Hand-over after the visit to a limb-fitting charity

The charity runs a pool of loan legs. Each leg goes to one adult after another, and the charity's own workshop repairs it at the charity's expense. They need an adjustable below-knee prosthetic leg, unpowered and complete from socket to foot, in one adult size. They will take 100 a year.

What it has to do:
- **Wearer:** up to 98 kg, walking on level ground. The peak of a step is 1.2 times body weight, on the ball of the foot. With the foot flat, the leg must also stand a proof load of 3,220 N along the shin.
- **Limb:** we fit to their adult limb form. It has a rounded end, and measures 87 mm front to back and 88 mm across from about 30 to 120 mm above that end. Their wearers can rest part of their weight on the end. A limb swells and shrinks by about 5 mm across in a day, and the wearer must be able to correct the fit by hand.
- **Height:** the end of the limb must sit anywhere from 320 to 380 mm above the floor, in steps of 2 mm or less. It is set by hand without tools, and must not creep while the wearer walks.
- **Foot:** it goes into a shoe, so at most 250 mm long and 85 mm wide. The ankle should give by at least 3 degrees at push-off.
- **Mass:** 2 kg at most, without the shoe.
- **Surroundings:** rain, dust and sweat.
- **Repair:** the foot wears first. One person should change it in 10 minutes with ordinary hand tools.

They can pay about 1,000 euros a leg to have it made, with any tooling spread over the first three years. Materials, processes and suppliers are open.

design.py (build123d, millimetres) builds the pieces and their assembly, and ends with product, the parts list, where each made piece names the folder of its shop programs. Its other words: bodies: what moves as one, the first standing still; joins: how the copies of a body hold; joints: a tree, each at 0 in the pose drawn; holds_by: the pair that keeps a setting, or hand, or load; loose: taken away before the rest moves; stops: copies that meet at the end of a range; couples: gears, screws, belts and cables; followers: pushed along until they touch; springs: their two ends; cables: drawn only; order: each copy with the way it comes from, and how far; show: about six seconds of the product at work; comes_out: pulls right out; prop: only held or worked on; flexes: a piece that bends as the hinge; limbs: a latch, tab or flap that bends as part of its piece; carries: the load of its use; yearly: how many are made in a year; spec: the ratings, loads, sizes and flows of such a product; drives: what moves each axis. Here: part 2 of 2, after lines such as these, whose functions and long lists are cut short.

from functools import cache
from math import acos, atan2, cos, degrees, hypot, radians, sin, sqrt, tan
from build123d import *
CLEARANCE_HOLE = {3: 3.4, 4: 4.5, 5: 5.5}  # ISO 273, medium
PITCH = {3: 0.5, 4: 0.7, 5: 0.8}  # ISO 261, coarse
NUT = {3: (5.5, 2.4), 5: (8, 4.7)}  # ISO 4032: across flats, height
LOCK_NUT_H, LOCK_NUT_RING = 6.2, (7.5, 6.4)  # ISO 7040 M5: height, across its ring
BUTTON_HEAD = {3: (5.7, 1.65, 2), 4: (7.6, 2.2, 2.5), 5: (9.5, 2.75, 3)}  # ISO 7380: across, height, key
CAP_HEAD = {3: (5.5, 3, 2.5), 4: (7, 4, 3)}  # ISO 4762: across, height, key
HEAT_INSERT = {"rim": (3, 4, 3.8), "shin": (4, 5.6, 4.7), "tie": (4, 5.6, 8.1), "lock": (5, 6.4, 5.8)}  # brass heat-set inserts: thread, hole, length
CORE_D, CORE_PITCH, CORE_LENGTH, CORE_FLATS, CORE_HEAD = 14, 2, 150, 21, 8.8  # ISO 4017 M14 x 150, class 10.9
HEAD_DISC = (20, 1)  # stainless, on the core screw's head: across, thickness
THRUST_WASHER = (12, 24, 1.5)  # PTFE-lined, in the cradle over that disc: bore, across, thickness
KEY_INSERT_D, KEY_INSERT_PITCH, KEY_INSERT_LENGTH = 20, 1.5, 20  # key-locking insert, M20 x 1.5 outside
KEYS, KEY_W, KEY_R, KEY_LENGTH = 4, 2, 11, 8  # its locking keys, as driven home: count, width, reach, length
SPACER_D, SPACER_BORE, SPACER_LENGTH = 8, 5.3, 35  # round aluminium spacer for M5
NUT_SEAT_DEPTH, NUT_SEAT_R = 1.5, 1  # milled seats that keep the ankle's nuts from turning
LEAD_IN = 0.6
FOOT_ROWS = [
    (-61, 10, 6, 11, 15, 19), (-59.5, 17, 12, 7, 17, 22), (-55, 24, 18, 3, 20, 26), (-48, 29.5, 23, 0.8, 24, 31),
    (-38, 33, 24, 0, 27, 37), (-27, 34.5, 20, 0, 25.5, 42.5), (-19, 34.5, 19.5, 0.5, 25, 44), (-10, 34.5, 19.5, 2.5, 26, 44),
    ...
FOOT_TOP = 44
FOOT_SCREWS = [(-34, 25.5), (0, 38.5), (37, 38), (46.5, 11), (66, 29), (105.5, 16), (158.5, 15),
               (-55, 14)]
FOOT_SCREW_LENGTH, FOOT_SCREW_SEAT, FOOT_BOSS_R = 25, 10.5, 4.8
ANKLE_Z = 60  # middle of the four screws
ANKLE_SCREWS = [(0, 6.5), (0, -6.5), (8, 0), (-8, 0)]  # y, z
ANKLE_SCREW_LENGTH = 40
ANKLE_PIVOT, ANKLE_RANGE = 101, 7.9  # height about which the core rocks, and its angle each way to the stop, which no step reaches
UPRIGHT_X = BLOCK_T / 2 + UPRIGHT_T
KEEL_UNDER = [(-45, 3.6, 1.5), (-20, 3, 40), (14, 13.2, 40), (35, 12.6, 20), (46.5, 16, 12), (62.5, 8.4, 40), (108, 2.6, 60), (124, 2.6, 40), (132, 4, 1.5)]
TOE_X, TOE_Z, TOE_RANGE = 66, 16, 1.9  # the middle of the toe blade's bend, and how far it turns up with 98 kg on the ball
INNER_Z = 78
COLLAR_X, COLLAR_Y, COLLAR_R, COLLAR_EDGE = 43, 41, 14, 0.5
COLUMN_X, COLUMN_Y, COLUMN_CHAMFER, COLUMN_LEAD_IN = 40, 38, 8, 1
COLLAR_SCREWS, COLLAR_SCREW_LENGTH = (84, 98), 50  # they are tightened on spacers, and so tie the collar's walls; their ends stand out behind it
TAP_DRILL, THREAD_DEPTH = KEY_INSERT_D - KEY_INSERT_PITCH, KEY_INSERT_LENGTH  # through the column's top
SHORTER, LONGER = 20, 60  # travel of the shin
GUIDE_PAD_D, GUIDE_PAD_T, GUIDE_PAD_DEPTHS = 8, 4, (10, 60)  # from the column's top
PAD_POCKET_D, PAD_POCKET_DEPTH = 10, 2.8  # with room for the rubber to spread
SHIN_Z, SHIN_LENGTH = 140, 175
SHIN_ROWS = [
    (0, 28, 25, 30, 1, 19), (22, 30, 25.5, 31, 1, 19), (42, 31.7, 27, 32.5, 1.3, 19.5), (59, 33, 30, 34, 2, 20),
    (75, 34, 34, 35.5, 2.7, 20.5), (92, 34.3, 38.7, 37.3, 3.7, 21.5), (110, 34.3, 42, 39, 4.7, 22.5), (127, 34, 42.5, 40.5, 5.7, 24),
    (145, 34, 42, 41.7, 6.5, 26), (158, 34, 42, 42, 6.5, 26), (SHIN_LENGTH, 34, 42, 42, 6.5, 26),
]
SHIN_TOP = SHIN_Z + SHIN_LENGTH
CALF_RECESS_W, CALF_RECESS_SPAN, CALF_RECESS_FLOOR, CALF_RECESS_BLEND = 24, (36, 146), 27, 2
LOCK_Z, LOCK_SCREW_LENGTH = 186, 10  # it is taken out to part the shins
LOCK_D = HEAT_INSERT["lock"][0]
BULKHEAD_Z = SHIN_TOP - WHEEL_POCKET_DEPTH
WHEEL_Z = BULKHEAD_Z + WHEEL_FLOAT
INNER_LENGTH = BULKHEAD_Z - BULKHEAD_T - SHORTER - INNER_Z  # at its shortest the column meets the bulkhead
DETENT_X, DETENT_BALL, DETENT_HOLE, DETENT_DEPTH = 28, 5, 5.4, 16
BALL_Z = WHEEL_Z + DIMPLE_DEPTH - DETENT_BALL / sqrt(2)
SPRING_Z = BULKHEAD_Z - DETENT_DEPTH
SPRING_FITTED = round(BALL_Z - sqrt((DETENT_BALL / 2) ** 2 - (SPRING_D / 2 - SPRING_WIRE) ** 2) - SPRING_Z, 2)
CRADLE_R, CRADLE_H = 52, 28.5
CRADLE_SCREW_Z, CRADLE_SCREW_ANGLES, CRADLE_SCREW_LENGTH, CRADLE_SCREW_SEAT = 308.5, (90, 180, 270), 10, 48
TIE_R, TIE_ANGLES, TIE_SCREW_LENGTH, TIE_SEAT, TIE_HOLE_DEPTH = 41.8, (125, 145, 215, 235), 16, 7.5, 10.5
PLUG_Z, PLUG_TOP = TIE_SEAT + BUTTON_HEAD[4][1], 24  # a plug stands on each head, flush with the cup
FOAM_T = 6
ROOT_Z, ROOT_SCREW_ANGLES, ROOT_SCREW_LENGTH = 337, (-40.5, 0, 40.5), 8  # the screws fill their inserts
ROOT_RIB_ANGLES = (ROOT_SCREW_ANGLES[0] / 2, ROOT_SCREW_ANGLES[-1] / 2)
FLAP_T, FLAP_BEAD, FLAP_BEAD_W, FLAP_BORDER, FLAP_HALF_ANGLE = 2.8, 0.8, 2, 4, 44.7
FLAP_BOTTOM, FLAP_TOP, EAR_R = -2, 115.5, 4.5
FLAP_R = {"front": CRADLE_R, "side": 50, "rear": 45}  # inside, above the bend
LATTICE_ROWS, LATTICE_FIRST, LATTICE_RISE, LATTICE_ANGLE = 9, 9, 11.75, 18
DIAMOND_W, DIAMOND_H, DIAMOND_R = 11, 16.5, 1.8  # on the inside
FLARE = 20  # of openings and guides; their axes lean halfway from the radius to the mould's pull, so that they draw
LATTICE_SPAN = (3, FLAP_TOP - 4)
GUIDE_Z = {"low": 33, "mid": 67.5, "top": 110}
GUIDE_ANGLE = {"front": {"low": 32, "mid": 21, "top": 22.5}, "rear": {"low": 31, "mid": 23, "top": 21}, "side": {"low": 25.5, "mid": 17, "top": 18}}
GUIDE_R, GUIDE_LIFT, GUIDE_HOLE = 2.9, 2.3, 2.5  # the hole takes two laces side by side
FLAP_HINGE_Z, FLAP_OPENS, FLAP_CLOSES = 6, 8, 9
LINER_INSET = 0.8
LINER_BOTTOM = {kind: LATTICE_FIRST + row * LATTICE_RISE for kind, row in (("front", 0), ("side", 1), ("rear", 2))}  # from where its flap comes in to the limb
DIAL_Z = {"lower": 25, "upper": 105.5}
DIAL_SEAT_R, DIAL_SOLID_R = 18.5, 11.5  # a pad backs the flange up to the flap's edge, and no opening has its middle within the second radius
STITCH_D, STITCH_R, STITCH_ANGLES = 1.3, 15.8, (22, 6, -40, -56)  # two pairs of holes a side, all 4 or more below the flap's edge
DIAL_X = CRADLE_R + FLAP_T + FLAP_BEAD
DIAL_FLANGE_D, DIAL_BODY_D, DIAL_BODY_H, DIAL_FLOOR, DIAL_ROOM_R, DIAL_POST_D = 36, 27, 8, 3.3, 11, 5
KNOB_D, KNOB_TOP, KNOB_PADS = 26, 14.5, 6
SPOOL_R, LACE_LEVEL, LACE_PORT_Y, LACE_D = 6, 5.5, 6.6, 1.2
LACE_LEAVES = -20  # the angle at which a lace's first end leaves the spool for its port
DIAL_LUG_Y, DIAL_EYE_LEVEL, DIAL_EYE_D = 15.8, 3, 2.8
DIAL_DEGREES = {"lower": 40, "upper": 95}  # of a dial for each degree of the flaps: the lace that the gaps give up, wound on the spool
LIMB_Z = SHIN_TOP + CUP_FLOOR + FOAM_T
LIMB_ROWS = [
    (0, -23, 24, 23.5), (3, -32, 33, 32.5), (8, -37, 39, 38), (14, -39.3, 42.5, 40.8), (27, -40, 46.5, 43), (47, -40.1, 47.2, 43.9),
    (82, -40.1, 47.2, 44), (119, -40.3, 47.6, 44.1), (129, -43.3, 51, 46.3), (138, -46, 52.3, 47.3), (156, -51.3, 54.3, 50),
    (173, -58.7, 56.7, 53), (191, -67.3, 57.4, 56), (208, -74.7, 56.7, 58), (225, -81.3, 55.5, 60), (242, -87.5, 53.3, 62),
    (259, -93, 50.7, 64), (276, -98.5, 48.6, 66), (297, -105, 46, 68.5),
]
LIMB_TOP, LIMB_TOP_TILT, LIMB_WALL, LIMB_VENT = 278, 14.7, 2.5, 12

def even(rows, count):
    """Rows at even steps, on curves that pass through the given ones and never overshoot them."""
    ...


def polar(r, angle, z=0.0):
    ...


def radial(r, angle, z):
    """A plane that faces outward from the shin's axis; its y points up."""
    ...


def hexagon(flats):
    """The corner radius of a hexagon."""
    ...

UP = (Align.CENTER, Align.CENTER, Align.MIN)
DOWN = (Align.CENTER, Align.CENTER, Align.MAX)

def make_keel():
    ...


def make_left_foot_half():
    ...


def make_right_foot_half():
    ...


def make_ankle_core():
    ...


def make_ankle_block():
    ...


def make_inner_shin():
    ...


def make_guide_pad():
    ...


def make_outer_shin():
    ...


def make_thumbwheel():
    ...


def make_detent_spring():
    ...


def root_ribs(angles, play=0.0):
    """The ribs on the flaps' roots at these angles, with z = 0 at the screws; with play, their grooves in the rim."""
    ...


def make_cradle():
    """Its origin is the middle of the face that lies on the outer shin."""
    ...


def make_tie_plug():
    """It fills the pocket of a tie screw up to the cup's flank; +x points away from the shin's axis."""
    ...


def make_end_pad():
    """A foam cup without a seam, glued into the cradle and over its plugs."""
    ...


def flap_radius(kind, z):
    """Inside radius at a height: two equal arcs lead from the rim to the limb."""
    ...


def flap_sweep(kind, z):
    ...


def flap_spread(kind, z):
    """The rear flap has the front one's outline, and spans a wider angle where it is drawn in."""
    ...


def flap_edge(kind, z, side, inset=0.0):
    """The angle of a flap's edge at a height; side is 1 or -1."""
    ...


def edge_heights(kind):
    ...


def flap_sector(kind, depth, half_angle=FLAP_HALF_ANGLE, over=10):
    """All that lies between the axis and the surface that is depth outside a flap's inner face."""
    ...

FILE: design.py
def flap_outline(kind, inset, bottom, top, smooth=True):
    """A flap's outline as a solid whose flanks point at the axis."""
    heights = edge_heights(kind)
    heights = [max(bottom, heights[0]), *(z for z in heights[1:-1] if z > bottom + 2), top]
    with BuildPart() as outline:
        for x in (25, 65):
            with BuildSketch(Plane.YZ.offset(x)):
                with BuildLine():
                    left, right = ([(x * tan(radians(flap_edge(kind, z, side, inset))), z) for z in heights] for side in (-1, 1))
                    for edge in (left, right):
                        Spline(*edge) if smooth else Polyline(*edge)
                    Line(left[-1], right[-1])
                    Polyline(left[0], *[(y, bottom) for y, z in (left[0], right[0]) if z > bottom], right[0])
                make_face()
        loft(ruled=True)
    return outline.part


def clip(polygon, a, b):
    """The part of a convex polygon that lies left of the line from a to b."""
    side = [(b[0] - a[0]) * (y - a[1]) - (b[1] - a[1]) * (x - a[0]) for x, y in polygon]
    kept = []
    for p, q, u, v in zip(polygon, polygon[1:] + polygon[:1], side, side[1:] + side[:1]):
        kept += [p] * (u >= 0) + [tuple(s + (t - s) * u / (u - v) for s, t in zip(p, q))] if u * v < 0 else [p] * (u >= 0)
    return [p for p, q in zip(kept, kept[1:] + kept[:1]) if hypot(p[0] - q[0], p[1] - q[1]) > 0.6]


@cache
def diamonds(kind):
    """The openings of a flap: (angle, height, corners). The corners, in mm about that place on the inner face, are the centres of the rounds."""
    shrink = 1 - DIAMOND_R * hypot(DIAMOND_W, DIAMOND_H) / (DIAMOND_W * DIAMOND_H / 2)
    w, h = shrink * DIAMOND_W / 2, shrink * DIAMOND_H / 2
    found = []
    for row in range(LATTICE_ROWS):
        z = LATTICE_FIRST + row * LATTICE_RISE
        scale = radians(flap_radius(kind, z))
        for column in range(-3, 4):
            angle = flap_sweep(kind, z) + (column + row % 2 / 2) * LATTICE_ANGLE * flap_spread(kind, z)
            if kind == "front" and any(hypot(angle * scale, z - level) < DIAL_SOLID_R for level in DIAL_Z.values()):
                continue
            floor = LATTICE_SPAN[0] + (EAR_R / 2 if column == row == 0 else 0)
            corners = [(0, -h), (w, 0), (0, h), (-w, 0)]
            corners = clip(corners, (0, floor + DIAMOND_R - z), (1, floor + DIAMOND_R - z))
            corners = clip(corners, (1, LATTICE_SPAN[1] - DIAMOND_R - z), (0, LATTICE_SPAN[1] - DIAMOND_R - z))
            for side in (1, -1):
                ends = [((flap_edge(kind, z + dz, side, FLAP_BORDER + DIAMOND_R) - angle) * scale, dz) for dz in (-side * h, side * h)]
                corners = clip(corners, *ends)
            area = sum(p[0] * q[1] - p[1] * q[0] for p, q in zip(corners, corners[1:] + corners[:1])) / 2
            if area > 3:
                found.append((angle, z, corners))
    return found


def leaning(r, angle, z):
    """A plane at that place which faces halfway between the radius and +x, the mould's pull."""
    return Plane(polar(r, angle, z), x_dir=polar(1, angle / 2 + 90), z_dir=polar(1, angle / 2))


def diamond_cutter(kind, angle, z, corners):
    """One opening, which flares outward."""
    with BuildPart() as cutter:
        for height in (-4, 8):
            with BuildSketch(leaning(flap_radius(kind, z), angle, z).offset(height)):
                Polygon(*[(u * cos(radians(angle / 2)), v) for u, v in corners], align=None)
                offset(amount=DIAMOND_R + height * tan(radians(FLARE)))
        loft(ruled=True)
    return cutter.part


def guide_place(kind, level, side):
    """The middle of a lace guide's hole: radius, angle, height."""
    z = GUIDE_Z[level]
    return flap_radius(kind, z) + FLAP_T + GUIDE_LIFT, flap_sweep(kind, z) + side * GUIDE_ANGLE[kind][level] * flap_spread(kind, z), z


def guide_places(kind):
    return [guide_place(kind, level, side) for level in GUIDE_Z for side in (1, -1)]


def make_guide():
    """A round knob on a flared foot, about the middle of its hole."""
    foot = FLAP_T + GUIDE_LIFT + 3
    with BuildPart() as guide:
        with BuildSketch(Plane.XZ):
            with BuildLine():
                crown = CenterArc((0, 0), GUIDE_R, FLARE, 90 - FLARE)
                Polyline(crown @ 1, (0, -foot), (GUIDE_R / cos(radians(FLARE)) + foot * tan(radians(FLARE)), -foot), crown @ 0)
            make_face()
        revolve(axis=Axis.Z)
    return guide.part


@cache
def flap_blank(kind):
    """A flap with its bead, ears, lattice, dial seats and guides, before its inner face is cut."""
    screws = [radial(CRADLE_R, angle, 0) for angle in ROOT_SCREW_ANGLES]
    with BuildPart() as blank:
        add(flap_outline(kind, 0, FLAP_BOTTOM, FLAP_TOP))
        with Locations(screws):
            Cylinder(EAR_R, 12)
        with BuildPart(mode=Mode.SUBTRACT):  # the field lies lower than the bead round the edge
            add(flap_outline(kind, FLAP_BEAD_W, -2 * EAR_R, FLAP_TOP - FLAP_BEAD_W))
            add(flap_sector(kind, FLAP_T, 60), mode=Mode.SUBTRACT)
            with Locations(screws):
                Cylinder(EAR_R - 0.6, 14, mode=Mode.SUBTRACT)
        add([diamond_cutter(kind, *place) for place in diamonds(kind)], mode=Mode.SUBTRACT)
        if kind == "front":
            with Locations([radial(DIAL_X + 1, 0, z) for z in DIAL_Z.values()]):
                Cone(DIAL_SEAT_R + 0.4, DIAL_SEAT_R, 12, align=DOWN)
            split(bisect_by=Plane.XY.offset(FLAP_TOP), keep=Keep.BOTTOM)
        add(flap_sector(kind, FLAP_T + FLAP_BEAD), mode=Mode.INTERSECT)
        with Locations([leaning(*place) for place in guide_places(kind)]):
            add(make_guide())
    return blank.part


def flap_inside(kind, half_angle=55, over=10):
    """All that lies within a flap's inner face and its ribs."""
    with BuildPart() as inside:
        add(flap_sector(kind, 0, half_angle, over))
        add(root_ribs(ROOT_RIB_ANGLES), mode=Mode.SUBTRACT)
    return inside.part


def stitch_places():
    """About the middle of a dial: across, up."""
    return [(side * STITCH_R * cos(radians(angle)), STITCH_R * sin(radians(angle))) for side in (1, -1) for angle in STITCH_ANGLES]


def stitch_holes():
    """In the front flap, behind those of both dials. They lie along the mould's pull."""
    with BuildPart() as holes:
        with BuildSketch(Plane.YZ.offset(DIAL_X + 1)):
            with Locations([(y, level + z) for level in DIAL_Z.values() for y, z in stitch_places()]):
                Circle(STITCH_D / 2)
        extrude(amount=-2 * (FLAP_T + FLAP_BEAD + 1))
    return holes.part


def flap_holes(kind):
    """Drilled after moulding, as they cross the pull: (plane at the mouth, diameter, depth). The screws' holes, then the laces'."""
    screws = [(radial(CRADLE_R + FLAP_T + FLAP_BEAD, angle, 0), CLEARANCE_HOLE[3], FLAP_T + FLAP_BEAD + 1) for angle in ROOT_SCREW_ANGLES]
    eyes = [Plane(polar(r, angle, z), z_dir=polar(1, angle + 90)).offset(GUIDE_R + 2) for r, angle, z in guide_places(kind)]
    return screws + [(eye, GUIDE_HOLE, 2 * (GUIDE_R + 2)) for eye in eyes]


@cache
def flap(kind):
    with BuildPart() as piece:
        add(flap_blank(kind))
        add(flap_inside(kind), mode=Mode.SUBTRACT)
        if kind == "front":
            add(stitch_holes(), mode=Mode.SUBTRACT)
        for mouth, d, depth in flap_holes(kind):
            with Locations(mouth.offset(1)):
                Cylinder(d / 2, depth + 1, align=DOWN, mode=Mode.SUBTRACT)
    return piece.part


def make_front_flap():
    return flap("front")


def make_rear_flap():
    return flap("rear")


def make_right_flap():
    return flap("side")


def make_left_flap():
    with BuildPart() as piece:
        add(flap("side"))
        mirror(about=Plane.XZ, mode=Mode.REPLACE)
    return piece.part


def liner_diamonds(kind):
    return [place for place in diamonds(kind) if place[1] >= LINER_BOTTOM[kind]]


@cache
def liner(kind):
    """Foam that is cut flat with the flap's openings and stuck to its inside."""
    outside, bottom = FLAP_R[kind], LINER_BOTTOM[kind]
    with BuildPart(mode=Mode.PRIVATE) as openings:
        for angle, z, corners in liner_diamonds(kind):
            for r in (outside - FOAM_T - 1, outside + 1):
                with BuildSketch(radial(r, angle, z)):
                    Polygon(*[(u * r / outside, v) for u, v in corners], align=None)
                    offset(amount=DIAMOND_R)
            loft(ruled=True)
    with BuildPart() as foam:
        with Locations((0, 0, bottom)):
            Cylinder(outside, FLAP_TOP, align=UP, rotation=(0, 0, 180))
            Cylinder(outside - FOAM_T, FLAP_TOP, align=UP, rotation=(0, 0, 180), mode=Mode.SUBTRACT)
        add(flap_outline(kind, LINER_INSET, bottom, FLAP_TOP, smooth=False), mode=Mode.INTERSECT)
        add(openings.part, mode=Mode.SUBTRACT)
    return foam.part


def make_front_liner():
    return liner("front")


def make_rear_liner():
    return liner("rear")


def make_right_liner():
    return liner("side")


def make_left_liner():
    with BuildPart() as piece:
        add(liner("side"))
        mirror(about=Plane.XZ, mode=Mode.REPLACE)
    return piece.part


# ======================================================================== Display limb

def limb_body(wall=0.0):
    with BuildPart() as body:
        for z, rear, front, half in even(LIMB_ROWS, 40):
            with BuildSketch(Plane.XY.offset(z + wall * max(1 - z / 30, 0))):
                with Locations(((rear + front) / 2, 0)):
                    Ellipse((front - rear) / 2 - wall, half - wall)
        loft()
        split(bisect_by=Plane((0, 0, LIMB_TOP - wall)).rotated((0, -LIMB_TOP_TILT, 0)), keep=Keep.BOTTOM)
    return body.part


def make_display_limb():
    with BuildPart() as limb:
        add(limb_body())
        add(limb_body(LIMB_WALL), mode=Mode.SUBTRACT)
        Cylinder(LIMB_VENT / 2, 4 * LIMB_WALL, mode=Mode.SUBTRACT)  # vent
    return limb.part


# ======================================================================== Bought parts

def make_dial_housing():
    """Fixed part of a lace reel. Its flange follows the flap; z points outward and y up."""
    seat = Plane((0, 0, -DIAL_X), x_dir=(0, 0, -1), z_dir=(0, 1, 0))
    with BuildPart() as housing:
        with Locations(seat):
            Cylinder(DIAL_X + 1, 2 * DIAL_FLANGE_D)
        Cylinder(DIAL_FLANGE_D / 2, 10, mode=Mode.INTERSECT)
        with Locations((0, 0, -3)):
            Cone(DIAL_BODY_D / 2 + 1, DIAL_BODY_D / 2 - 0.5, DIAL_BODY_H + 3, align=UP)
            Box(4, 2 * DIAL_LUG_Y + 4.4, LACE_LEVEL + 3.4, align=UP)
        with Locations(seat):
            Cylinder(DIAL_X, 2 * DIAL_FLANGE_D, mode=Mode.SUBTRACT)
        with Locations((0, 0, DIAL_FLOOR)):
            Cylinder(DIAL_ROOM_R, DIAL_BODY_H, align=UP, mode=Mode.SUBTRACT)
            Cylinder(DIAL_POST_D / 2, DIAL_BODY_H, align=UP)
        with BuildSketch(Plane.YZ):  # lace ports, and an eye in each lug
            with Locations((LACE_PORT_Y, LACE_LEVEL)):
                SlotOverall(5, 3.4)
            with Locations((DIAL_LUG_Y, DIAL_EYE_LEVEL), (-DIAL_LUG_Y, DIAL_EYE_LEVEL)):
                Circle(DIAL_EYE_D / 2)
        extrude(amount=DIAL_FLANGE_D, both=True, mode=Mode.SUBTRACT)
        with Locations(stitch_places()):
            Cylinder(STITCH_D / 2, 8, mode=Mode.SUBTRACT)
    return housing.part


def make_dial_knob():
    """Knob, pawls and spool of the reel, which turn as one."""
    bore, rim, low, under = DIAL_POST_D / 2 + 0.05, DIAL_ROOM_R - 0.2, DIAL_FLOOR + 0.1, DIAL_BODY_H + 0.1
    r, post_top = KNOB_D / 2, DIAL_FLOOR + DIAL_BODY_H + 0.1
    with BuildPart() as knob:
        with BuildSketch(Plane.XZ):
            Polygon((bore, low), (rim, low), (rim, low + 0.6), (SPOOL_R, low + 0.6), (SPOOL_R, under - 1), (rim, under - 1), (rim, under),
                    (r, under), (r, under + 1.4), (r - 0.6, under + 2), (r, KNOB_TOP - 3.2), (r, KNOB_TOP - 1.6), (r - 1.4, KNOB_TOP - 0.3),
                    (r - 2.4, KNOB_TOP - 0.3), (r - 2.6, KNOB_TOP - 0.9), (r - 3, KNOB_TOP - 0.3), (r / 2, KNOB_TOP), (0, KNOB_TOP), (0, post_top), (bore, post_top), align=None)
        revolve(axis=Axis.Z)
        pads = [radial(r - 1, 360 * k / KNOB_PADS, KNOB_TOP - 3) for k in range(KNOB_PADS)]
        with BuildSketch(*pads):
            SlotOverall(6.4, 3.4)
        extrude(amount=1.6)
        with BuildSketch(*[pad.offset(1.3) for pad in pads]):
            with GridLocations(1.2, 0, 4, 1):
                Rectangle(0.5, 2.4)
        extrude(amount=1, mode=Mode.SUBTRACT)
    return knob.part


def make_button_screw(d, length):
    across, height, key = BUTTON_HEAD[d]
    with BuildPart() as screw:
        with BuildSketch(Plane.XZ):
            with BuildLine():
                Polyline((0.7 * key, height), (0, height), (0, -length), (0.38 * d, -length), (d / 2, 0.12 * d - length), (d / 2, 0), (across / 2, 0), (across / 2, 0.15 * height))
                RadiusArc((0.7 * key, height), (across / 2, 0.15 * height), 0.6 * across)
            make_face()
        revolve(axis=Axis.Z)
        with BuildSketch(Plane.XY.offset(height)):
            RegularPolygon(hexagon(key), 6)
        extrude(amount=-0.6 * height, mode=Mode.SUBTRACT)
    return screw.part


def make_cap_screw(d, length):
    across, height, key = CAP_HEAD[d]
    with BuildPart() as screw:
        Cylinder(across / 2, height, align=UP)
        Cylinder(d / 2, length, align=DOWN)
        ends = screw.edges().filter_by(GeomType.CIRCLE).sort_by(Axis.Z)
        chamfer([ends[0], ends[-1]], d / 10)
        with BuildSketch(Plane.XY.offset(height)):
            RegularPolygon(hexagon(key), 6)
        extrude(amount=-0.55 * height, mode=Mode.SUBTRACT)
    return screw.part


def hexagon_body(flats, height):
    with BuildPart() as body:
        Cylinder(hexagon(flats) + 0.05, height, align=UP)
        chamfer(body.edges().filter_by(GeomType.CIRCLE), hexagon(flats) - flats / 2 + 0.1)
        with BuildSketch():
            RegularPolygon(hexagon(flats), 6)
        extrude(amount=height, mode=Mode.INTERSECT)
    return body.part


def make_nut(d):
    with BuildPart() as nut:
        add(hexagon_body(*NUT[d]))
        Cylinder(d / 2, NUT[d][1], align=UP, mode=Mode.SUBTRACT)
    return nut.part


def make_collar_nut():
    with BuildPart() as nut:
        add(hexagon_body(*NUT[5]))
        with Locations((0, 0, NUT[5][1])):
            Cone(LOCK_NUT_RING[0] / 2, LOCK_NUT_RING[1] / 2, LOCK_NUT_H - NUT[5][1], align=UP)
        Cylinder(5 / 2, LOCK_NUT_H, align=UP, mode=Mode.SUBTRACT)
    return nut.part


def make_core_screw():
    with BuildPart() as screw:
        Cylinder(CORE_D / 2, CORE_LENGTH, align=DOWN)
        chamfer(screw.edges().sort_by(Axis.Z)[0], LEAD_IN)
        add(hexagon_body(CORE_FLATS, CORE_HEAD))
    return screw.part


def make_insert(d, outside, length):
    with BuildPart() as insert:
        Cylinder(outside / 2, length, align=DOWN)
        Cylinder(d / 2, length, align=DOWN, mode=Mode.SUBTRACT)
    return insert.part


def make_collar_spacer():
    with BuildPart() as spacer:
        Cylinder(SPACER_D / 2, SPACER_LENGTH, align=DOWN)
        Cylinder(SPACER_BORE / 2, SPACER_LENGTH, align=DOWN, mode=Mode.SUBTRACT)
    return spacer.part


def make_key_insert():
    with BuildPart() as insert:
        add(make_insert(CORE_D, KEY_INSERT_D, KEY_INSERT_LENGTH))
        with PolarLocations(TAP_DRILL / 2, KEYS):
            Box(2 * KEY_R - TAP_DRILL, KEY_W, KEY_LENGTH, align=DOWN)
    return insert.part


def make_head_disc():
    with BuildPart() as disc:
        Cylinder(HEAD_DISC[0] / 2, HEAD_DISC[1], align=UP)
    return disc.part


def make_detent_ball():
    with BuildPart() as ball:
        Sphere(DETENT_BALL / 2)
    return ball.part


# ======================================================================== Assembly

FLAPS = {"front": ("front", 0, 1), "left": ("side", 90, -1), "rear": ("rear", 180, 1), "right": ("side", 270, 1)}  # kind, angle, hand
ROOT_ANGLES = [turn + angle for _, turn, _ in FLAPS.values() for angle in ROOT_SCREW_ANGLES]


def flap_place(name):
    return Pos(0, 0, ROOT_Z) * Rot(0, 0, FLAPS[name][1])


def dial_place(name):
    return radial(DIAL_X, 0, ROOT_Z + DIAL_Z[name]).location


if __name__ == "__main__":
    foot_screw, foot_nut = make_cap_screw(3, FOOT_SCREW_LENGTH), make_nut(3)
    ankle_screw, collar_screw, ankle_nut = make_button_screw(5, ANKLE_SCREW_LENGTH), make_button_screw(5, COLLAR_SCREW_LENGTH), make_nut(5)
    collar_nut, spacer = make_collar_nut(), make_collar_spacer()
    guide_pad, tie_plug = make_guide_pad(), make_tie_plug()
    cradle_screw, flap_screw = make_cap_screw(4, CRADLE_SCREW_LENGTH), make_button_screw(3, ROOT_SCREW_LENGTH)
    tie_screw, insert = make_button_screw(4, TIE_SCREW_LENGTH), {name: make_insert(*sizes) for name, sizes in HEAT_INSERT.items()}
    housing, knob = make_dial_housing(), make_dial_knob()
    assembly = Compound(children=[
        Location() * make_left_foot_half(),  # Left foot half-1
        Location() * make_right_foot_half(),  # Right foot half-1
        Location() * make_keel(),  # Keel-1
        *[Pos(x, FOOT_SCREW_SEAT, z) * Rot(-90, 0, 0) * foot_screw for x, z in FOOT_SCREWS],  # Foot screw
        *[Pos(x, -FOOT_SCREW_SEAT, z) * Rot(90, 0, 30) * foot_nut for x, z in FOOT_SCREWS],  # Foot nut
        Location() * make_ankle_core(),  # Ankle core-1
        Location() * make_ankle_block(),  # Ankle block-1
        *[Pos(UPRIGHT_X, y, ANKLE_Z + z) * Rot(0, 90, 0) * ankle_screw for y, z in ANKLE_SCREWS],  # Ankle screw
        *[Pos(NUT_SEAT_DEPTH - UPRIGHT_X, y, ANKLE_Z + z) * Rot(0, -90, 0) * ankle_nut for y, z in ANKLE_SCREWS],  # Ankle nut
        Pos(0, 0, INNER_Z) * make_inner_shin(),  # Inner shin-1
        *[Pos(COLLAR_X / 2, 0, z) * Rot(0, 90, 0) * collar_screw for z in COLLAR_SCREWS],  # Collar screw
        *[Pos(-COLLAR_X / 2, 0, z) * Rot(0, -90, 30) * collar_nut for z in COLLAR_SCREWS],  # Collar nut

        *[Pos(SPACER_LENGTH / 2, 0, z) * Rot(0, 90, 0) * spacer for z in COLLAR_SCREWS],  # Collar spacer
        *[radial(COLUMN_X / 2 - PAD_POCKET_DEPTH, 0, INNER_Z + INNER_LENGTH - depth).location * guide_pad for depth in GUIDE_PAD_DEPTHS],  # Guide pad
        Pos(0, 0, INNER_Z + INNER_LENGTH) * make_key_insert(),  # Key insert-1
        Pos(0, 0, SHIN_Z) * make_outer_shin(),  # Outer shin-1
        *[radial(SHIN_ROWS[-1][3], angle, CRADLE_SCREW_Z).location * insert["shin"] for angle in CRADLE_SCREW_ANGLES],  # Shin insert
        *[Pos(polar(TIE_R, angle, SHIN_TOP)) * insert["tie"] for angle in TIE_ANGLES],  # Tie insert
        radial(CALF_RECESS_FLOOR, 180, LOCK_Z).location * insert["lock"],  # Lock insert-1
        radial(CALF_RECESS_FLOOR, 180, LOCK_Z).location * make_button_screw(LOCK_D, LOCK_SCREW_LENGTH),  # Lock screw-1
        Pos(DETENT_X, 0, SPRING_Z) * make_detent_spring(),  # Detent spring-1
        Pos(DETENT_X, 0, BALL_Z) * make_detent_ball(),  # Detent ball-1
        Pos(0, 0, WHEEL_Z) * make_thumbwheel(),  # Thumbwheel-1
        Pos(0, 0, SHIN_TOP - CORE_HEAD) * make_core_screw(),  # Core screw-1
        Pos(0, 0, SHIN_TOP) * make_head_disc(),  # Head disc-1
        Pos(0, 0, SHIN_TOP + HEAD_DISC[1] + THRUST_WASHER[2]) * make_insert(*THRUST_WASHER),  # Thrust washer-1
        Pos(0, 0, SHIN_TOP) * make_cradle(),  # Cradle-1
        *[radial(CRADLE_SCREW_SEAT, angle, CRADLE_SCREW_Z).location * cradle_screw for angle in CRADLE_SCREW_ANGLES],  # Cradle screw
        *[Pos(polar(TIE_R, angle, SHIN_TOP + TIE_SEAT)) * tie_screw for angle in TIE_ANGLES],  # Tie screw
        *[Pos(polar(TIE_R, angle, SHIN_TOP + PLUG_Z)) * Rot(0, 0, angle) * tie_plug for angle in TIE_ANGLES],  # Tie plug
        *[radial(CRADLE_R, angle, ROOT_Z).location * insert["rim"] for angle in ROOT_ANGLES],  # Rim insert
        Pos(0, 0, SHIN_TOP) * make_end_pad(),  # End pad-1
        flap_place("front") * make_front_flap(),  # Front flap-1
        flap_place("left") * make_left_flap(),  # Left flap-1
        flap_place("rear") * make_rear_flap(),  # Rear flap-1
        flap_place("right") * make_right_flap(),  # Right flap-1
        flap_place("front") * make_front_liner(),  # Front liner-1
        flap_place("left") * make_left_liner(),  # Left liner-1
        flap_place("rear") * make_rear_liner(),  # Rear liner-1
        flap_place("right") * make_right_liner(),  # Right liner-1
        *[radial(CRADLE_R + FLAP_T + FLAP_BEAD, angle, ROOT_Z).location * flap_screw for angle in ROOT_ANGLES],  # Flap screw
        *[dial_place(name) * housing for name in DIAL_Z],  # Dial housing
        *[dial_place(name) * knob for name in DIAL_Z],  # Dial knob
        Pos(0, 0, LIMB_Z) * make_display_limb(),  # Display limb-1
    ])


def made(name, material, finish, **more):
    return {name: {"folder": name.lower().replace(" ", "_"), "material": material, "finish": finish, **more}}


def copies(name, first, last=None):
    return [f"{name}-{k}" for k in (range(first, last + 1) if last else range(1, first + 1))]


def put(what, way=None, travel=None):
    return {"put": what if isinstance(what, list) else [what], **({"from": [round(v, 4) for v in way], "travel": travel} if way else {})}


def flap_point(name, r, angle, z):
    _, turn, hand = FLAPS[name]
    return polar(r, turn + hand * angle, ROOT_Z + z)


def lace_stop(body, point, way):
    return [body, [round(v, 2) for v in point], [round(v, 3) for v in way.normalized()]]


def lace_at_guide(name, level, side):
    """Through a guide, anticlockwise from above; side is -1 for the guide that it meets first."""
    kind, turn, hand = FLAPS[name]
    r, angle, z = guide_place(kind, level, side * hand)
    return lace_stop(f"{name} flap", flap_point(name, r, angle, z), polar(1, turn + hand * angle + 90))


def lace_over(name, start, end):
    """Taut across a flap's lattice, from the mouth of one guide to the next; start and end are (angle, height)."""
    kind = FLAPS[name][0]
    lift = LACE_D * (1.3 + 0.5 * ((end[1] > start[1]) - (end[1] < start[1])))  # crossing laces lie one over the other

    def at(share):
        angle, z = (a + (b - a) * share for a, b in zip(start, end))
        return flap_point(name, flap_radius(kind, z) + FLAP_T + lift, angle, z)

    return [lace_stop(f"{name} flap", at(share), at(share + 0.01) - at(share - 0.01)) for share in (0.12, 0.5, 0.88)]


def guide_mouth(name, level, side):
    """Angle and height at which a lace leaves a guide toward the middle of its flap."""
    kind, _, hand = FLAPS[name]
    r, angle, z = guide_place(kind, level, side * hand)
    return angle - side * hand * degrees(GUIDE_R / r), z


def lace_across(first, second, level):
    """Straight across the gap between two flaps, from bead to bead. It clears the limb by 2 mm or more."""
    ends = []
    for name, side in ((first, 1), (second, -1)):
        kind, _, hand = FLAPS[name]
        r, angle, z = guide_place(kind, level, side * hand)
        reach = max(abs(flap_edge(kind, z, side * hand) - angle), degrees(2 * GUIDE_R / r))
        ends.append(flap_point(name, flap_radius(kind, z) + FLAP_T + FLAP_BEAD + LACE_D / 2, angle + side * hand * reach, z))
    return [lace_stop(f"{name} flap", end, ends[1] - ends[0]) for name, end in zip((first, second), ends)]


def lace_round(levels):
    """Once round the socket, from the front flap's left guide to its right one; levels: at the four gaps."""
    names, stops = [*FLAPS, "front"], []
    for k, level in enumerate(levels):
        if k:
            stops += lace_over(names[k], guide_mouth(names[k], levels[k - 1], -1), guide_mouth(names[k], level, 1))
        stops += [lace_at_guide(names[k], level, 1), *lace_across(*names[k:k + 2], level), lace_at_guide(names[k + 1], level, -1)]
    return stops


def lace(dial, level):
    """From the spool once round the socket, twice more in zigzags that cross, and back to the spool. It passes the dial by the eye of the lug
    that faces the middle guides, so the lug over the flap's top edge carries nothing. Its first end leaves the spool from below and its last
    meets it from above, so that a clockwise turn winds both in."""
    x, z, port, along = DIAL_X + LACE_LEVEL, ROOT_Z + DIAL_Z[dial], DIAL_BODY_D / 2 - 1, Vector(0, 1, 0)
    way = 1 if GUIDE_Z["mid"] > DIAL_Z[dial] else -1
    eye = lace_stop("front flap", Vector(DIAL_X + DIAL_EYE_LEVEL, 0, z + way * DIAL_LUG_Y), along)

    def on_spool(angle):
        at, way = polar(SPOOL_R + LACE_D / 2, angle), polar(1, angle + 90)
        return lace_stop(f"{dial} dial", Vector(x, at.X, z + at.Y), Vector(0, way.X, way.Y))

    def past_body(side):
        """Under the upper dial, between the eye and a top guide."""
        at = polar(DIAL_BODY_D / 2 + LACE_D, -50)
        return [lace_stop("front flap", Vector(DIAL_X + 1.5, side * at.X, z + at.Y), Vector(-0.15, -at.Y / at.length, side * at.X / at.length))] * (way < 0)

    return {"d": LACE_D, "finish": "black plastic", "through": [
        on_spool(-90),
        on_spool(LACE_LEAVES),
        lace_stop("front flap", Vector(x - 0.5, port, z + LACE_PORT_Y), Vector(-0.3, 1, 0.3)),
        *lace_round((level, "mid", level, "mid")),
        eye, *past_body(1),
        *lace_round((level,) * 4),
        *past_body(-1), eye,
        *lace_round(("mid", level, "mid", level)),
        lace_stop("front flap", Vector(x - 0.5, -port, z + LACE_PORT_Y), Vector(0.3, 1, 0)),
        lace_stop(f"{dial} dial", Vector(x, -1, z + LACE_PORT_Y), along),
    ]}


def flap_steps(name):
    """A flap is lined on the bench, then screwed to the rim."""
    k, turn, title = list(FLAPS).index(name), FLAPS[name][1], name.title()
    steps = [put(f"{title} flap-1")]
    if name == "front":
        for n in (1, 2):
            steps.append(put([f"Dial housing-{n}", f"Dial knob-{n}"], (1, 0, 0), 25))
    steps.append(put(f"{title} liner-1", polar(-1, turn), 30))
    return [{"group": f"{name} flap", "steps": steps}, put(f"@{name} flap", polar(1, turn), 40),
            *[put(f"Flap screw-{3 * k + n + 1}", polar(1, turn + angle), 15) for n, angle in enumerate(ROOT_SCREW_ANGLES)]]


def heat_insert(name):
    d, hole, length = HEAT_INSERT[name]
    return {"bought": f"heat-set insert M{d} x {length} for a {hole} mm hole", "material": "brass C360", "finish": "brass",
            "threads": [{"male": False, "d": d, "pitch": PITCH[d], "from": [0, 0, 0], "to": [0, 0, -length]}]}


WHEEL_DEGREES = 360 / CORE_PITCH  # for each mm of length
FLAP_DIAL = {"front": "lower", "rear": "lower", "left": "upper", "right": "upper"}  # both laces pull on all four flaps; each follows one dial
WEARER_KG, PROOF_NEWTONS = 98, 3220
GAIT_NEWTONS, BALL_X = round(1.2 * WEARER_KG * 9.81), 113  # the peak of a step, and where it meets the sole; the forefoot has no proof rating
LOCKED = "with nylon thread lock patch"  # the small screws clamp plastics and shake at each step
COATING = "zinc-flake coating"  # against rain and sweat
BLACK, WHITE = "#17171b plastic", "white plastic"
SKIN = "#a8885f"  # of the limb, and of the liners behind the lattice

product = {
    "name": "Adjustable prosthetic lower leg",
    "yearly": 100,
    "pieces": {
        **made("Left foot half", "TPU", WHITE),
        **made("Right foot half", "TPU", WHITE),
        **made("Keel", "PA6-GF30", BLACK),
        **made("Ankle core", "aluminium 7075-T6", "black anodised aluminium"),
        **made("Ankle block", "TPU", WHITE),
        **made("Inner shin", "aluminium 6061-T6", "white paint", threads=[{"male": False, "d": KEY_INSERT_D, "pitch": KEY_INSERT_PITCH,
                                                                          "from": [0, 0, INNER_LENGTH], "to": [0, 0, INNER_LENGTH - THREAD_DEPTH]}]),
        **made("Guide pad", "rubber NBR", "black rubber"),
        **made("Outer shin", "PA12", BLACK),
        **made("Thumbwheel", "ASA", "#b81f22 plastic"),
        **made("Detent spring", "stainless steel 304", "stainless steel"),
        **made("Cradle", "PA12", BLACK),
        **made("Tie plug", "PA12", BLACK),
        **made("End pad", "foam", "black foam"),
        **{k: v for name in FLAPS for k, v in made(f"{name.title()} flap", "TPU", BLACK).items()},
        **{k: v for name in FLAPS for k, v in made(f"{name.title()} liner", "foam", f"{SKIN} foam").items()},
        "Display limb": {"bought": "display limb form, adult, below-knee", "material": "PLA", "finish": f"{SKIN} plastic", "grams": 300, "prop": True},
        "Foot screw": {"bought": f"ISO4762 M3x{FOOT_SCREW_LENGTH} with liquid thread lock", "finish": "stainless steel"},  # it runs in freely and sets later, so the nuts don't spin in the TPU
        "Foot nut": {"bought": "ISO4032 M3", "finish": "stainless steel"},
        "Ankle screw": {"bought": f"ISO7380 M5x{ANKLE_SCREW_LENGTH} {LOCKED} and {COATING}", "finish": "zinc steel"},
        "Collar screw": {"bought": f"ISO7380 M5x{COLLAR_SCREW_LENGTH} with {COATING}", "finish": "zinc steel"},
        "Ankle nut": {"bought": f"ISO4032 M5 with {COATING}", "finish": "zinc steel"},
        "Collar nut": {"bought": f"ISO7040 M5 with {COATING}", "finish": "zinc steel"},
        "Collar spacer": {"bought": f"round spacer for M5, {SPACER_D} x {SPACER_BORE} x {SPACER_LENGTH}", "material": "aluminium 6061-T6", "finish": "aluminium"},
        "Core screw": {"bought": f"ISO4017 M{CORE_D}x{CORE_LENGTH} with {COATING}", "finish": "zinc steel"},
        "Head disc": {"bought": f"round stainless disc, {HEAD_DISC[0]} x {HEAD_DISC[1]}", "material": "stainless steel 304", "finish": "stainless steel"},
        "Thrust washer": {"bought": f"PTFE-lined stainless thrust washer, {THRUST_WASHER[0]} x {THRUST_WASHER[1]} x {THRUST_WASHER[2]}", "material": "stainless steel 304",
                          "finish": "stainless steel"},
        "Key insert": {"bought": "key-locking insert M14 x 2, M20 x 1.5 outside, 20 long", "material": "stainless steel 304", "finish": "stainless steel", "grams": 25,
                       "threads": [{"male": True, "d": KEY_INSERT_D, "pitch": KEY_INSERT_PITCH, "from": [0, 0, 0], "to": [0, 0, -KEY_INSERT_LENGTH]},
                                   {"male": False, "d": CORE_D, "pitch": CORE_PITCH, "from": [0, 0, 0], "to": [0, 0, -KEY_INSERT_LENGTH]}]},
        "Shin insert": heat_insert("shin"),
        "Tie insert": heat_insert("tie"),
        "Lock insert": heat_insert("lock"),
        "Lock screw": {"bought": f"ISO7380 M{LOCK_D}x{LOCK_SCREW_LENGTH} {LOCKED} and {COATING}", "finish": "zinc steel"},
        "Detent ball": {"bought": f"BALL {DETENT_BALL}"},
        "Cradle screw": {"bought": f"ISO4762 M4x{CRADLE_SCREW_LENGTH} {LOCKED}", "finish": "stainless steel"},
        "Tie screw": {"bought": f"ISO7380 M4x{TIE_SCREW_LENGTH} {LOCKED}", "finish": "stainless steel"},
        "Rim insert": {"bought": f"INSERT M3x{HEAT_INSERT['rim'][2]}"},
        "Flap screw": {"bought": f"ISO7380 M3x{ROOT_SCREW_LENGTH} {LOCKED}", "finish": "stainless steel"},
        "Dial housing": {"bought": "ratchet lace reel 27 mm, turn back to release", "material": "PA6", "finish": BLACK, "grams": 5},
        "Dial knob": {"bought": "ratchet lace reel 27 mm, turn back to release", "material": "PA6", "finish": BLACK, "grams": 6},
    },
    "bodies": {
        "foot": ["Keel-1"],
        "inner shin": ["Inner shin-1", "Key insert-1", *copies("Collar screw", 2), *copies("Collar nut", 2), *copies("Collar spacer", 2), *copies("Guide pad", 2)],
        "outer shin": ["Outer shin-1", *copies("Shin insert", 3), *copies("Tie insert", 4), "Lock insert-1", "Detent spring-1", "Cradle-1", *copies("Cradle screw", 3),
                       *copies("Tie screw", 4), *copies("Tie plug", 4), *copies("Rim insert", 12), *copies("Flap screw", 12), "End pad-1", "Thrust washer-1"],
        "lock screw": ["Lock screw-1"],
        "thumbwheel": ["Thumbwheel-1", "Core screw-1", "Head disc-1"],
        "detent ball": ["Detent ball-1"],
        "front flap": ["Front flap-1", "Front liner-1", *copies("Dial housing", 2)],
        **{f"{name} flap": [f"{name.title()} flap-1", f"{name.title()} liner-1"] for name in ("left", "rear", "right")},
        "lower dial": ["Dial knob-1"],
        "upper dial": ["Dial knob-2"],
        "display limb": ["Display limb-1"],
    },
    "joins": [
        # the brass inserts are melted in, and hold by their knurls
        *[[insert, "Outer shin-1", "press"] for insert in (*copies("Shin insert", 3), *copies("Tie insert", 4), "Lock insert-1")],
        *[[insert, "Cradle-1", "press"] for insert in copies("Rim insert", 12)],
        # each reel is stitched through its flange to its pad, and the laces press it there
        *[[housing, "Front flap-1", "sew"] for housing in copies("Dial housing", 2)],
        ["Ankle block-1", "Ankle core-1", "overmould"],
        ["Ankle core-1", "Keel-1", "glue"],  # epoxy beds the tenon in its mortise; the four ankle screws hold it there
        *[[pad, "Inner shin-1", "glue"] for pad in copies("Guide pad", 2)],
        ["Head disc-1", "Core screw-1", "glue"],
        ["Thrust washer-1", "Cradle-1", "glue"],
        *[["End pad-1", under, "glue"] for under in ("Cradle-1", *copies("Tie plug", 4))],
        *[[f"{name.title()} liner-1", f"{name.title()} flap-1", "glue"] for name in FLAPS],
    ],
    "joints": [
        # The core rocks in the block's sleeve and has no pin. Only an overload brings the collar down on an upright
        {"name": "ankle", "type": "hinge", "on": "foot", "moves": "inner shin", "at": [0, 0, ANKLE_PIVOT], "axis": [0, 1, 0],
         "range": [-ANKLE_RANGE, ANKLE_RANGE], "flexes": "Ankle block-1"},
        {"name": "shin length", "type": "slide", "on": "inner shin", "moves": "outer shin", "at": [0, 0, LOCK_Z], "axis": [0, 0, 1], "range": [-SHORTER, LONGER],
         "holds_by": ["Guide pad-1", "Outer shin-1"]},
        {"name": "lock screw", "type": "screw", "on": "outer shin", "moves": "lock screw", "at": [-CALF_RECESS_FLOOR, 0, LOCK_Z], "axis": [-1, 0, 0],
         "pitch": PITCH[LOCK_D], "range": [0, 360 * (LOCK_SCREW_LENGTH + LEAD_IN) / PITCH[LOCK_D]], "comes_out": True},
        {"name": "thumbwheel", "type": "hinge", "on": "outer shin", "moves": "thumbwheel", "at": [0, 0, BULKHEAD_Z], "axis": [0, 0, 1],
         "range": [-SHORTER * WHEEL_DEGREES, LONGER * WHEEL_DEGREES], "holds_by": ["Detent ball-1", "Thumbwheel-1"]},
        {"name": "detent", "type": "slide", "on": "outer shin", "moves": "detent ball", "at": [DETENT_X, 0, BALL_Z], "axis": [0, 0, 1], "range": [-1.3, 0]},
        *[{"name": f"{name} flap", "type": "hinge", "on": "outer shin", "moves": f"{name} flap", "at": list(polar(CRADLE_R, turn, ROOT_Z + FLAP_HINGE_Z)),
           "axis": list(polar(1, turn - 90)), "range": [-FLAP_OPENS, FLAP_CLOSES], "flexes": f"{name.title()} flap-1"} for name, (_, turn, _) in FLAPS.items()],
        *[{"name": f"{name} dial", "type": "hinge", "on": "front flap", "moves": f"{name} dial", "at": [DIAL_X + LACE_LEVEL, 0, ROOT_Z + z], "axis": [-1, 0, 0],
           "range": [-FLAP_OPENS * DIAL_DEGREES[name], FLAP_CLOSES * DIAL_DEGREES[name]], "holds_by": [f"Dial knob-{n}", f"Dial housing-{n}"]} for n, (name, z) in enumerate(DIAL_Z.items(), 1)],
        # The laced flaps grip the limb; it lies loose and lifts out only once the dials are let off
        {"name": "limb", "type": "slide", "on": "outer shin", "moves": "display limb", "at": [0, 0, LIMB_Z], "axis": [0, 0, 1], "range": [0, 150], "loose": True},
    ],
    "limbs": [{"name": "toe", "of": "Keel-1", "box": [[TOE_X, -FOOT_TOP, 0], [FOOT_ROWS[-1][0], FOOT_TOP, FOOT_TOP]],
               "at": [TOE_X, 0, TOE_Z], "axis": [0, -1, 0], "range": [0, TOE_RANGE]}],
    "stops": [
        {"joint": "shin length", "at": -SHORTER, "between": ["Outer shin-1", "Inner shin-1"]},
        {"joint": "shin length", "at": LONGER, "between": ["Lock screw-1", "Inner shin-1"]},
        *[{"joint": "ankle", "at": end, "between": ["Inner shin-1", "Keel-1"]} for end in (-ANKLE_RANGE, ANKLE_RANGE)],
    ],
    "couples": [
        {"follows": "shin length", "drive": "thumbwheel", "ratio": 1 / WHEEL_DEGREES, "between": ["Key insert-1", "Core screw-1"]},
        *[{"follows": f"{name} flap", "drive": f"{dial} dial", "ratio": 1 / DIAL_DEGREES[dial], "cable": True} for name, dial in FLAP_DIAL.items()],
    ],
    "followers": [{"joint": "detent", "between": ["Detent ball-1", "Thumbwheel-1"], "toward": 1}],
    "springs": [{"copy": "Detent spring-1", "from": ["outer shin", [DETENT_X, 0, SPRING_Z]], "to": ["detent ball", [DETENT_X, 0, SPRING_Z + SPRING_FITTED]]}],
    # The leg is passive: it has no supply, motor, sensor or board. Its only cables are the two laces of coated steel rope.
    "cables": [lace("lower", "low"), lace("upper", "top")],
    "order": [
        put("Keel-1"),
        {"group": "ankle", "steps": [put("Ankle core-1"), put("Ankle block-1", (0, 0, 1), 85)]},  # the block is moulded over the core
        put("@ankle", (0, 0, 1), 75),
        put(copies("Ankle nut", 4), (-1, 0, 0), 10),
        put(copies("Ankle screw", 4), (1, 0, 0), 45),
        put("Left foot half-1", (0, 1, 0), 45),
        put("Right foot half-1", (0, -1, 0), 45),
        put(copies("Foot nut", 8), (0, -1, 0), 35),
        put(copies("Foot screw", 8), (0, 1, 0), 55),
        put(copies("Collar spacer", 2), (1, 0, 0), 40),
        put("Inner shin-1", (0, 0, 1), 60),
        put(copies("Collar screw", 2), (1, 0, 0), 55),
        put(copies("Collar nut", 2), (-1, 0, 0), 10),
        put(copies("Guide pad", 2), (1, 0, 0), 10),
        put("Key insert-1", (0, 0, 1), 25),  # it is screwed in with its keys raised, and they are then driven home
        {"group": "outer shin", "steps": [put("Outer shin-1"), *[put(f"Shin insert-{n}", polar(1, angle), 15) for n, angle in enumerate(CRADLE_SCREW_ANGLES, 1)],
                                          put(copies("Tie insert", 4), (0, 0, 1), 15), put("Lock insert-1", (-1, 0, 0), 25)]},
        put("@outer shin", (0, 0, 1), 140),
        put("Lock screw-1", (-1, 0, 0), 25),
        put("Detent spring-1", (0, 0, 1), 40),
        put("Detent ball-1", (0, 0, 1), 25),
        put("Thumbwheel-1", (0, 0, 1), 25),
        put("Core screw-1", (0, 0, 1), 165),
        put("Head disc-1", (0, 0, 1), 25),  # bedded in epoxy on the screw's head
        {"group": "cradle", "steps": [put("Cradle-1"), put("Thrust washer-1", (0, 0, -1), 30), *[put(f"Rim insert-{n}", polar(1, angle), 10) for n, angle in enumerate(ROOT_ANGLES, 1)]]},
        put("@cradle", (0, 0, 1), 30),
        put(copies("Tie screw", 4), (0, 0, 1), 45),
        put(copies("Tie plug", 4), (0, 0, 1), 25),
        put("End pad-1", (0, 0, 1), 30),
        *[put(f"Cradle screw-{n}", polar(1, angle), 20) for n, angle in enumerate(CRADLE_SCREW_ANGLES, 1)],
        *[step for name in FLAPS for step in flap_steps(name)],
        put("Display limb-1", (0, 0, 1), 150),  # after the laces are threaded
    ],
    "show": [
        {"move": {f"{name} dial": -FLAP_OPENS * turn for name, turn in DIAL_DEGREES.items()}, "seconds": 1},
        {"move": {"limb": 90}, "seconds": 0.6},
        {"move": {"limb": 0}, "seconds": 0.6},
        {"move": {"lower dial": 0, "upper dial": 0}, "seconds": 1},
        {"move": {"thumbwheel": 45 * WHEEL_DEGREES}, "seconds": 1.6, "steady": True},
        {"move": {"ankle": -2.5}, "seconds": 0.5},
        {"move": {"ankle": 4, "toe": 1.5}, "seconds": 0.8},
        {"move": {"ankle": 0, "toe": 0}, "seconds": 0.4},
    ],
    "drives": [],  # every axis is worked by hand or by the wearer's weight
    "carries": [{"on": ["Cradle-1"], "newtons": round(WEARER_KG * 9.81)}],
    "spec": {
        "grams": 1750,
        "loads": [{"on": "Cradle-1", "newtons": PROOF_NEWTONS, "way": [0, 0, -1], "at": [0, 0, LIMB_Z - FOAM_T]},
                  {"on": "Keel-1", "newtons": GAIT_NEWTONS, "way": [0, 0, 1], "at": [BALL_X, 0, KEEL_UNDER[-2][1]]},
                  {"joint": "ankle", "newton_metres": round(GAIT_NEWTONS * BALL_X / 1000)}],
    },
}
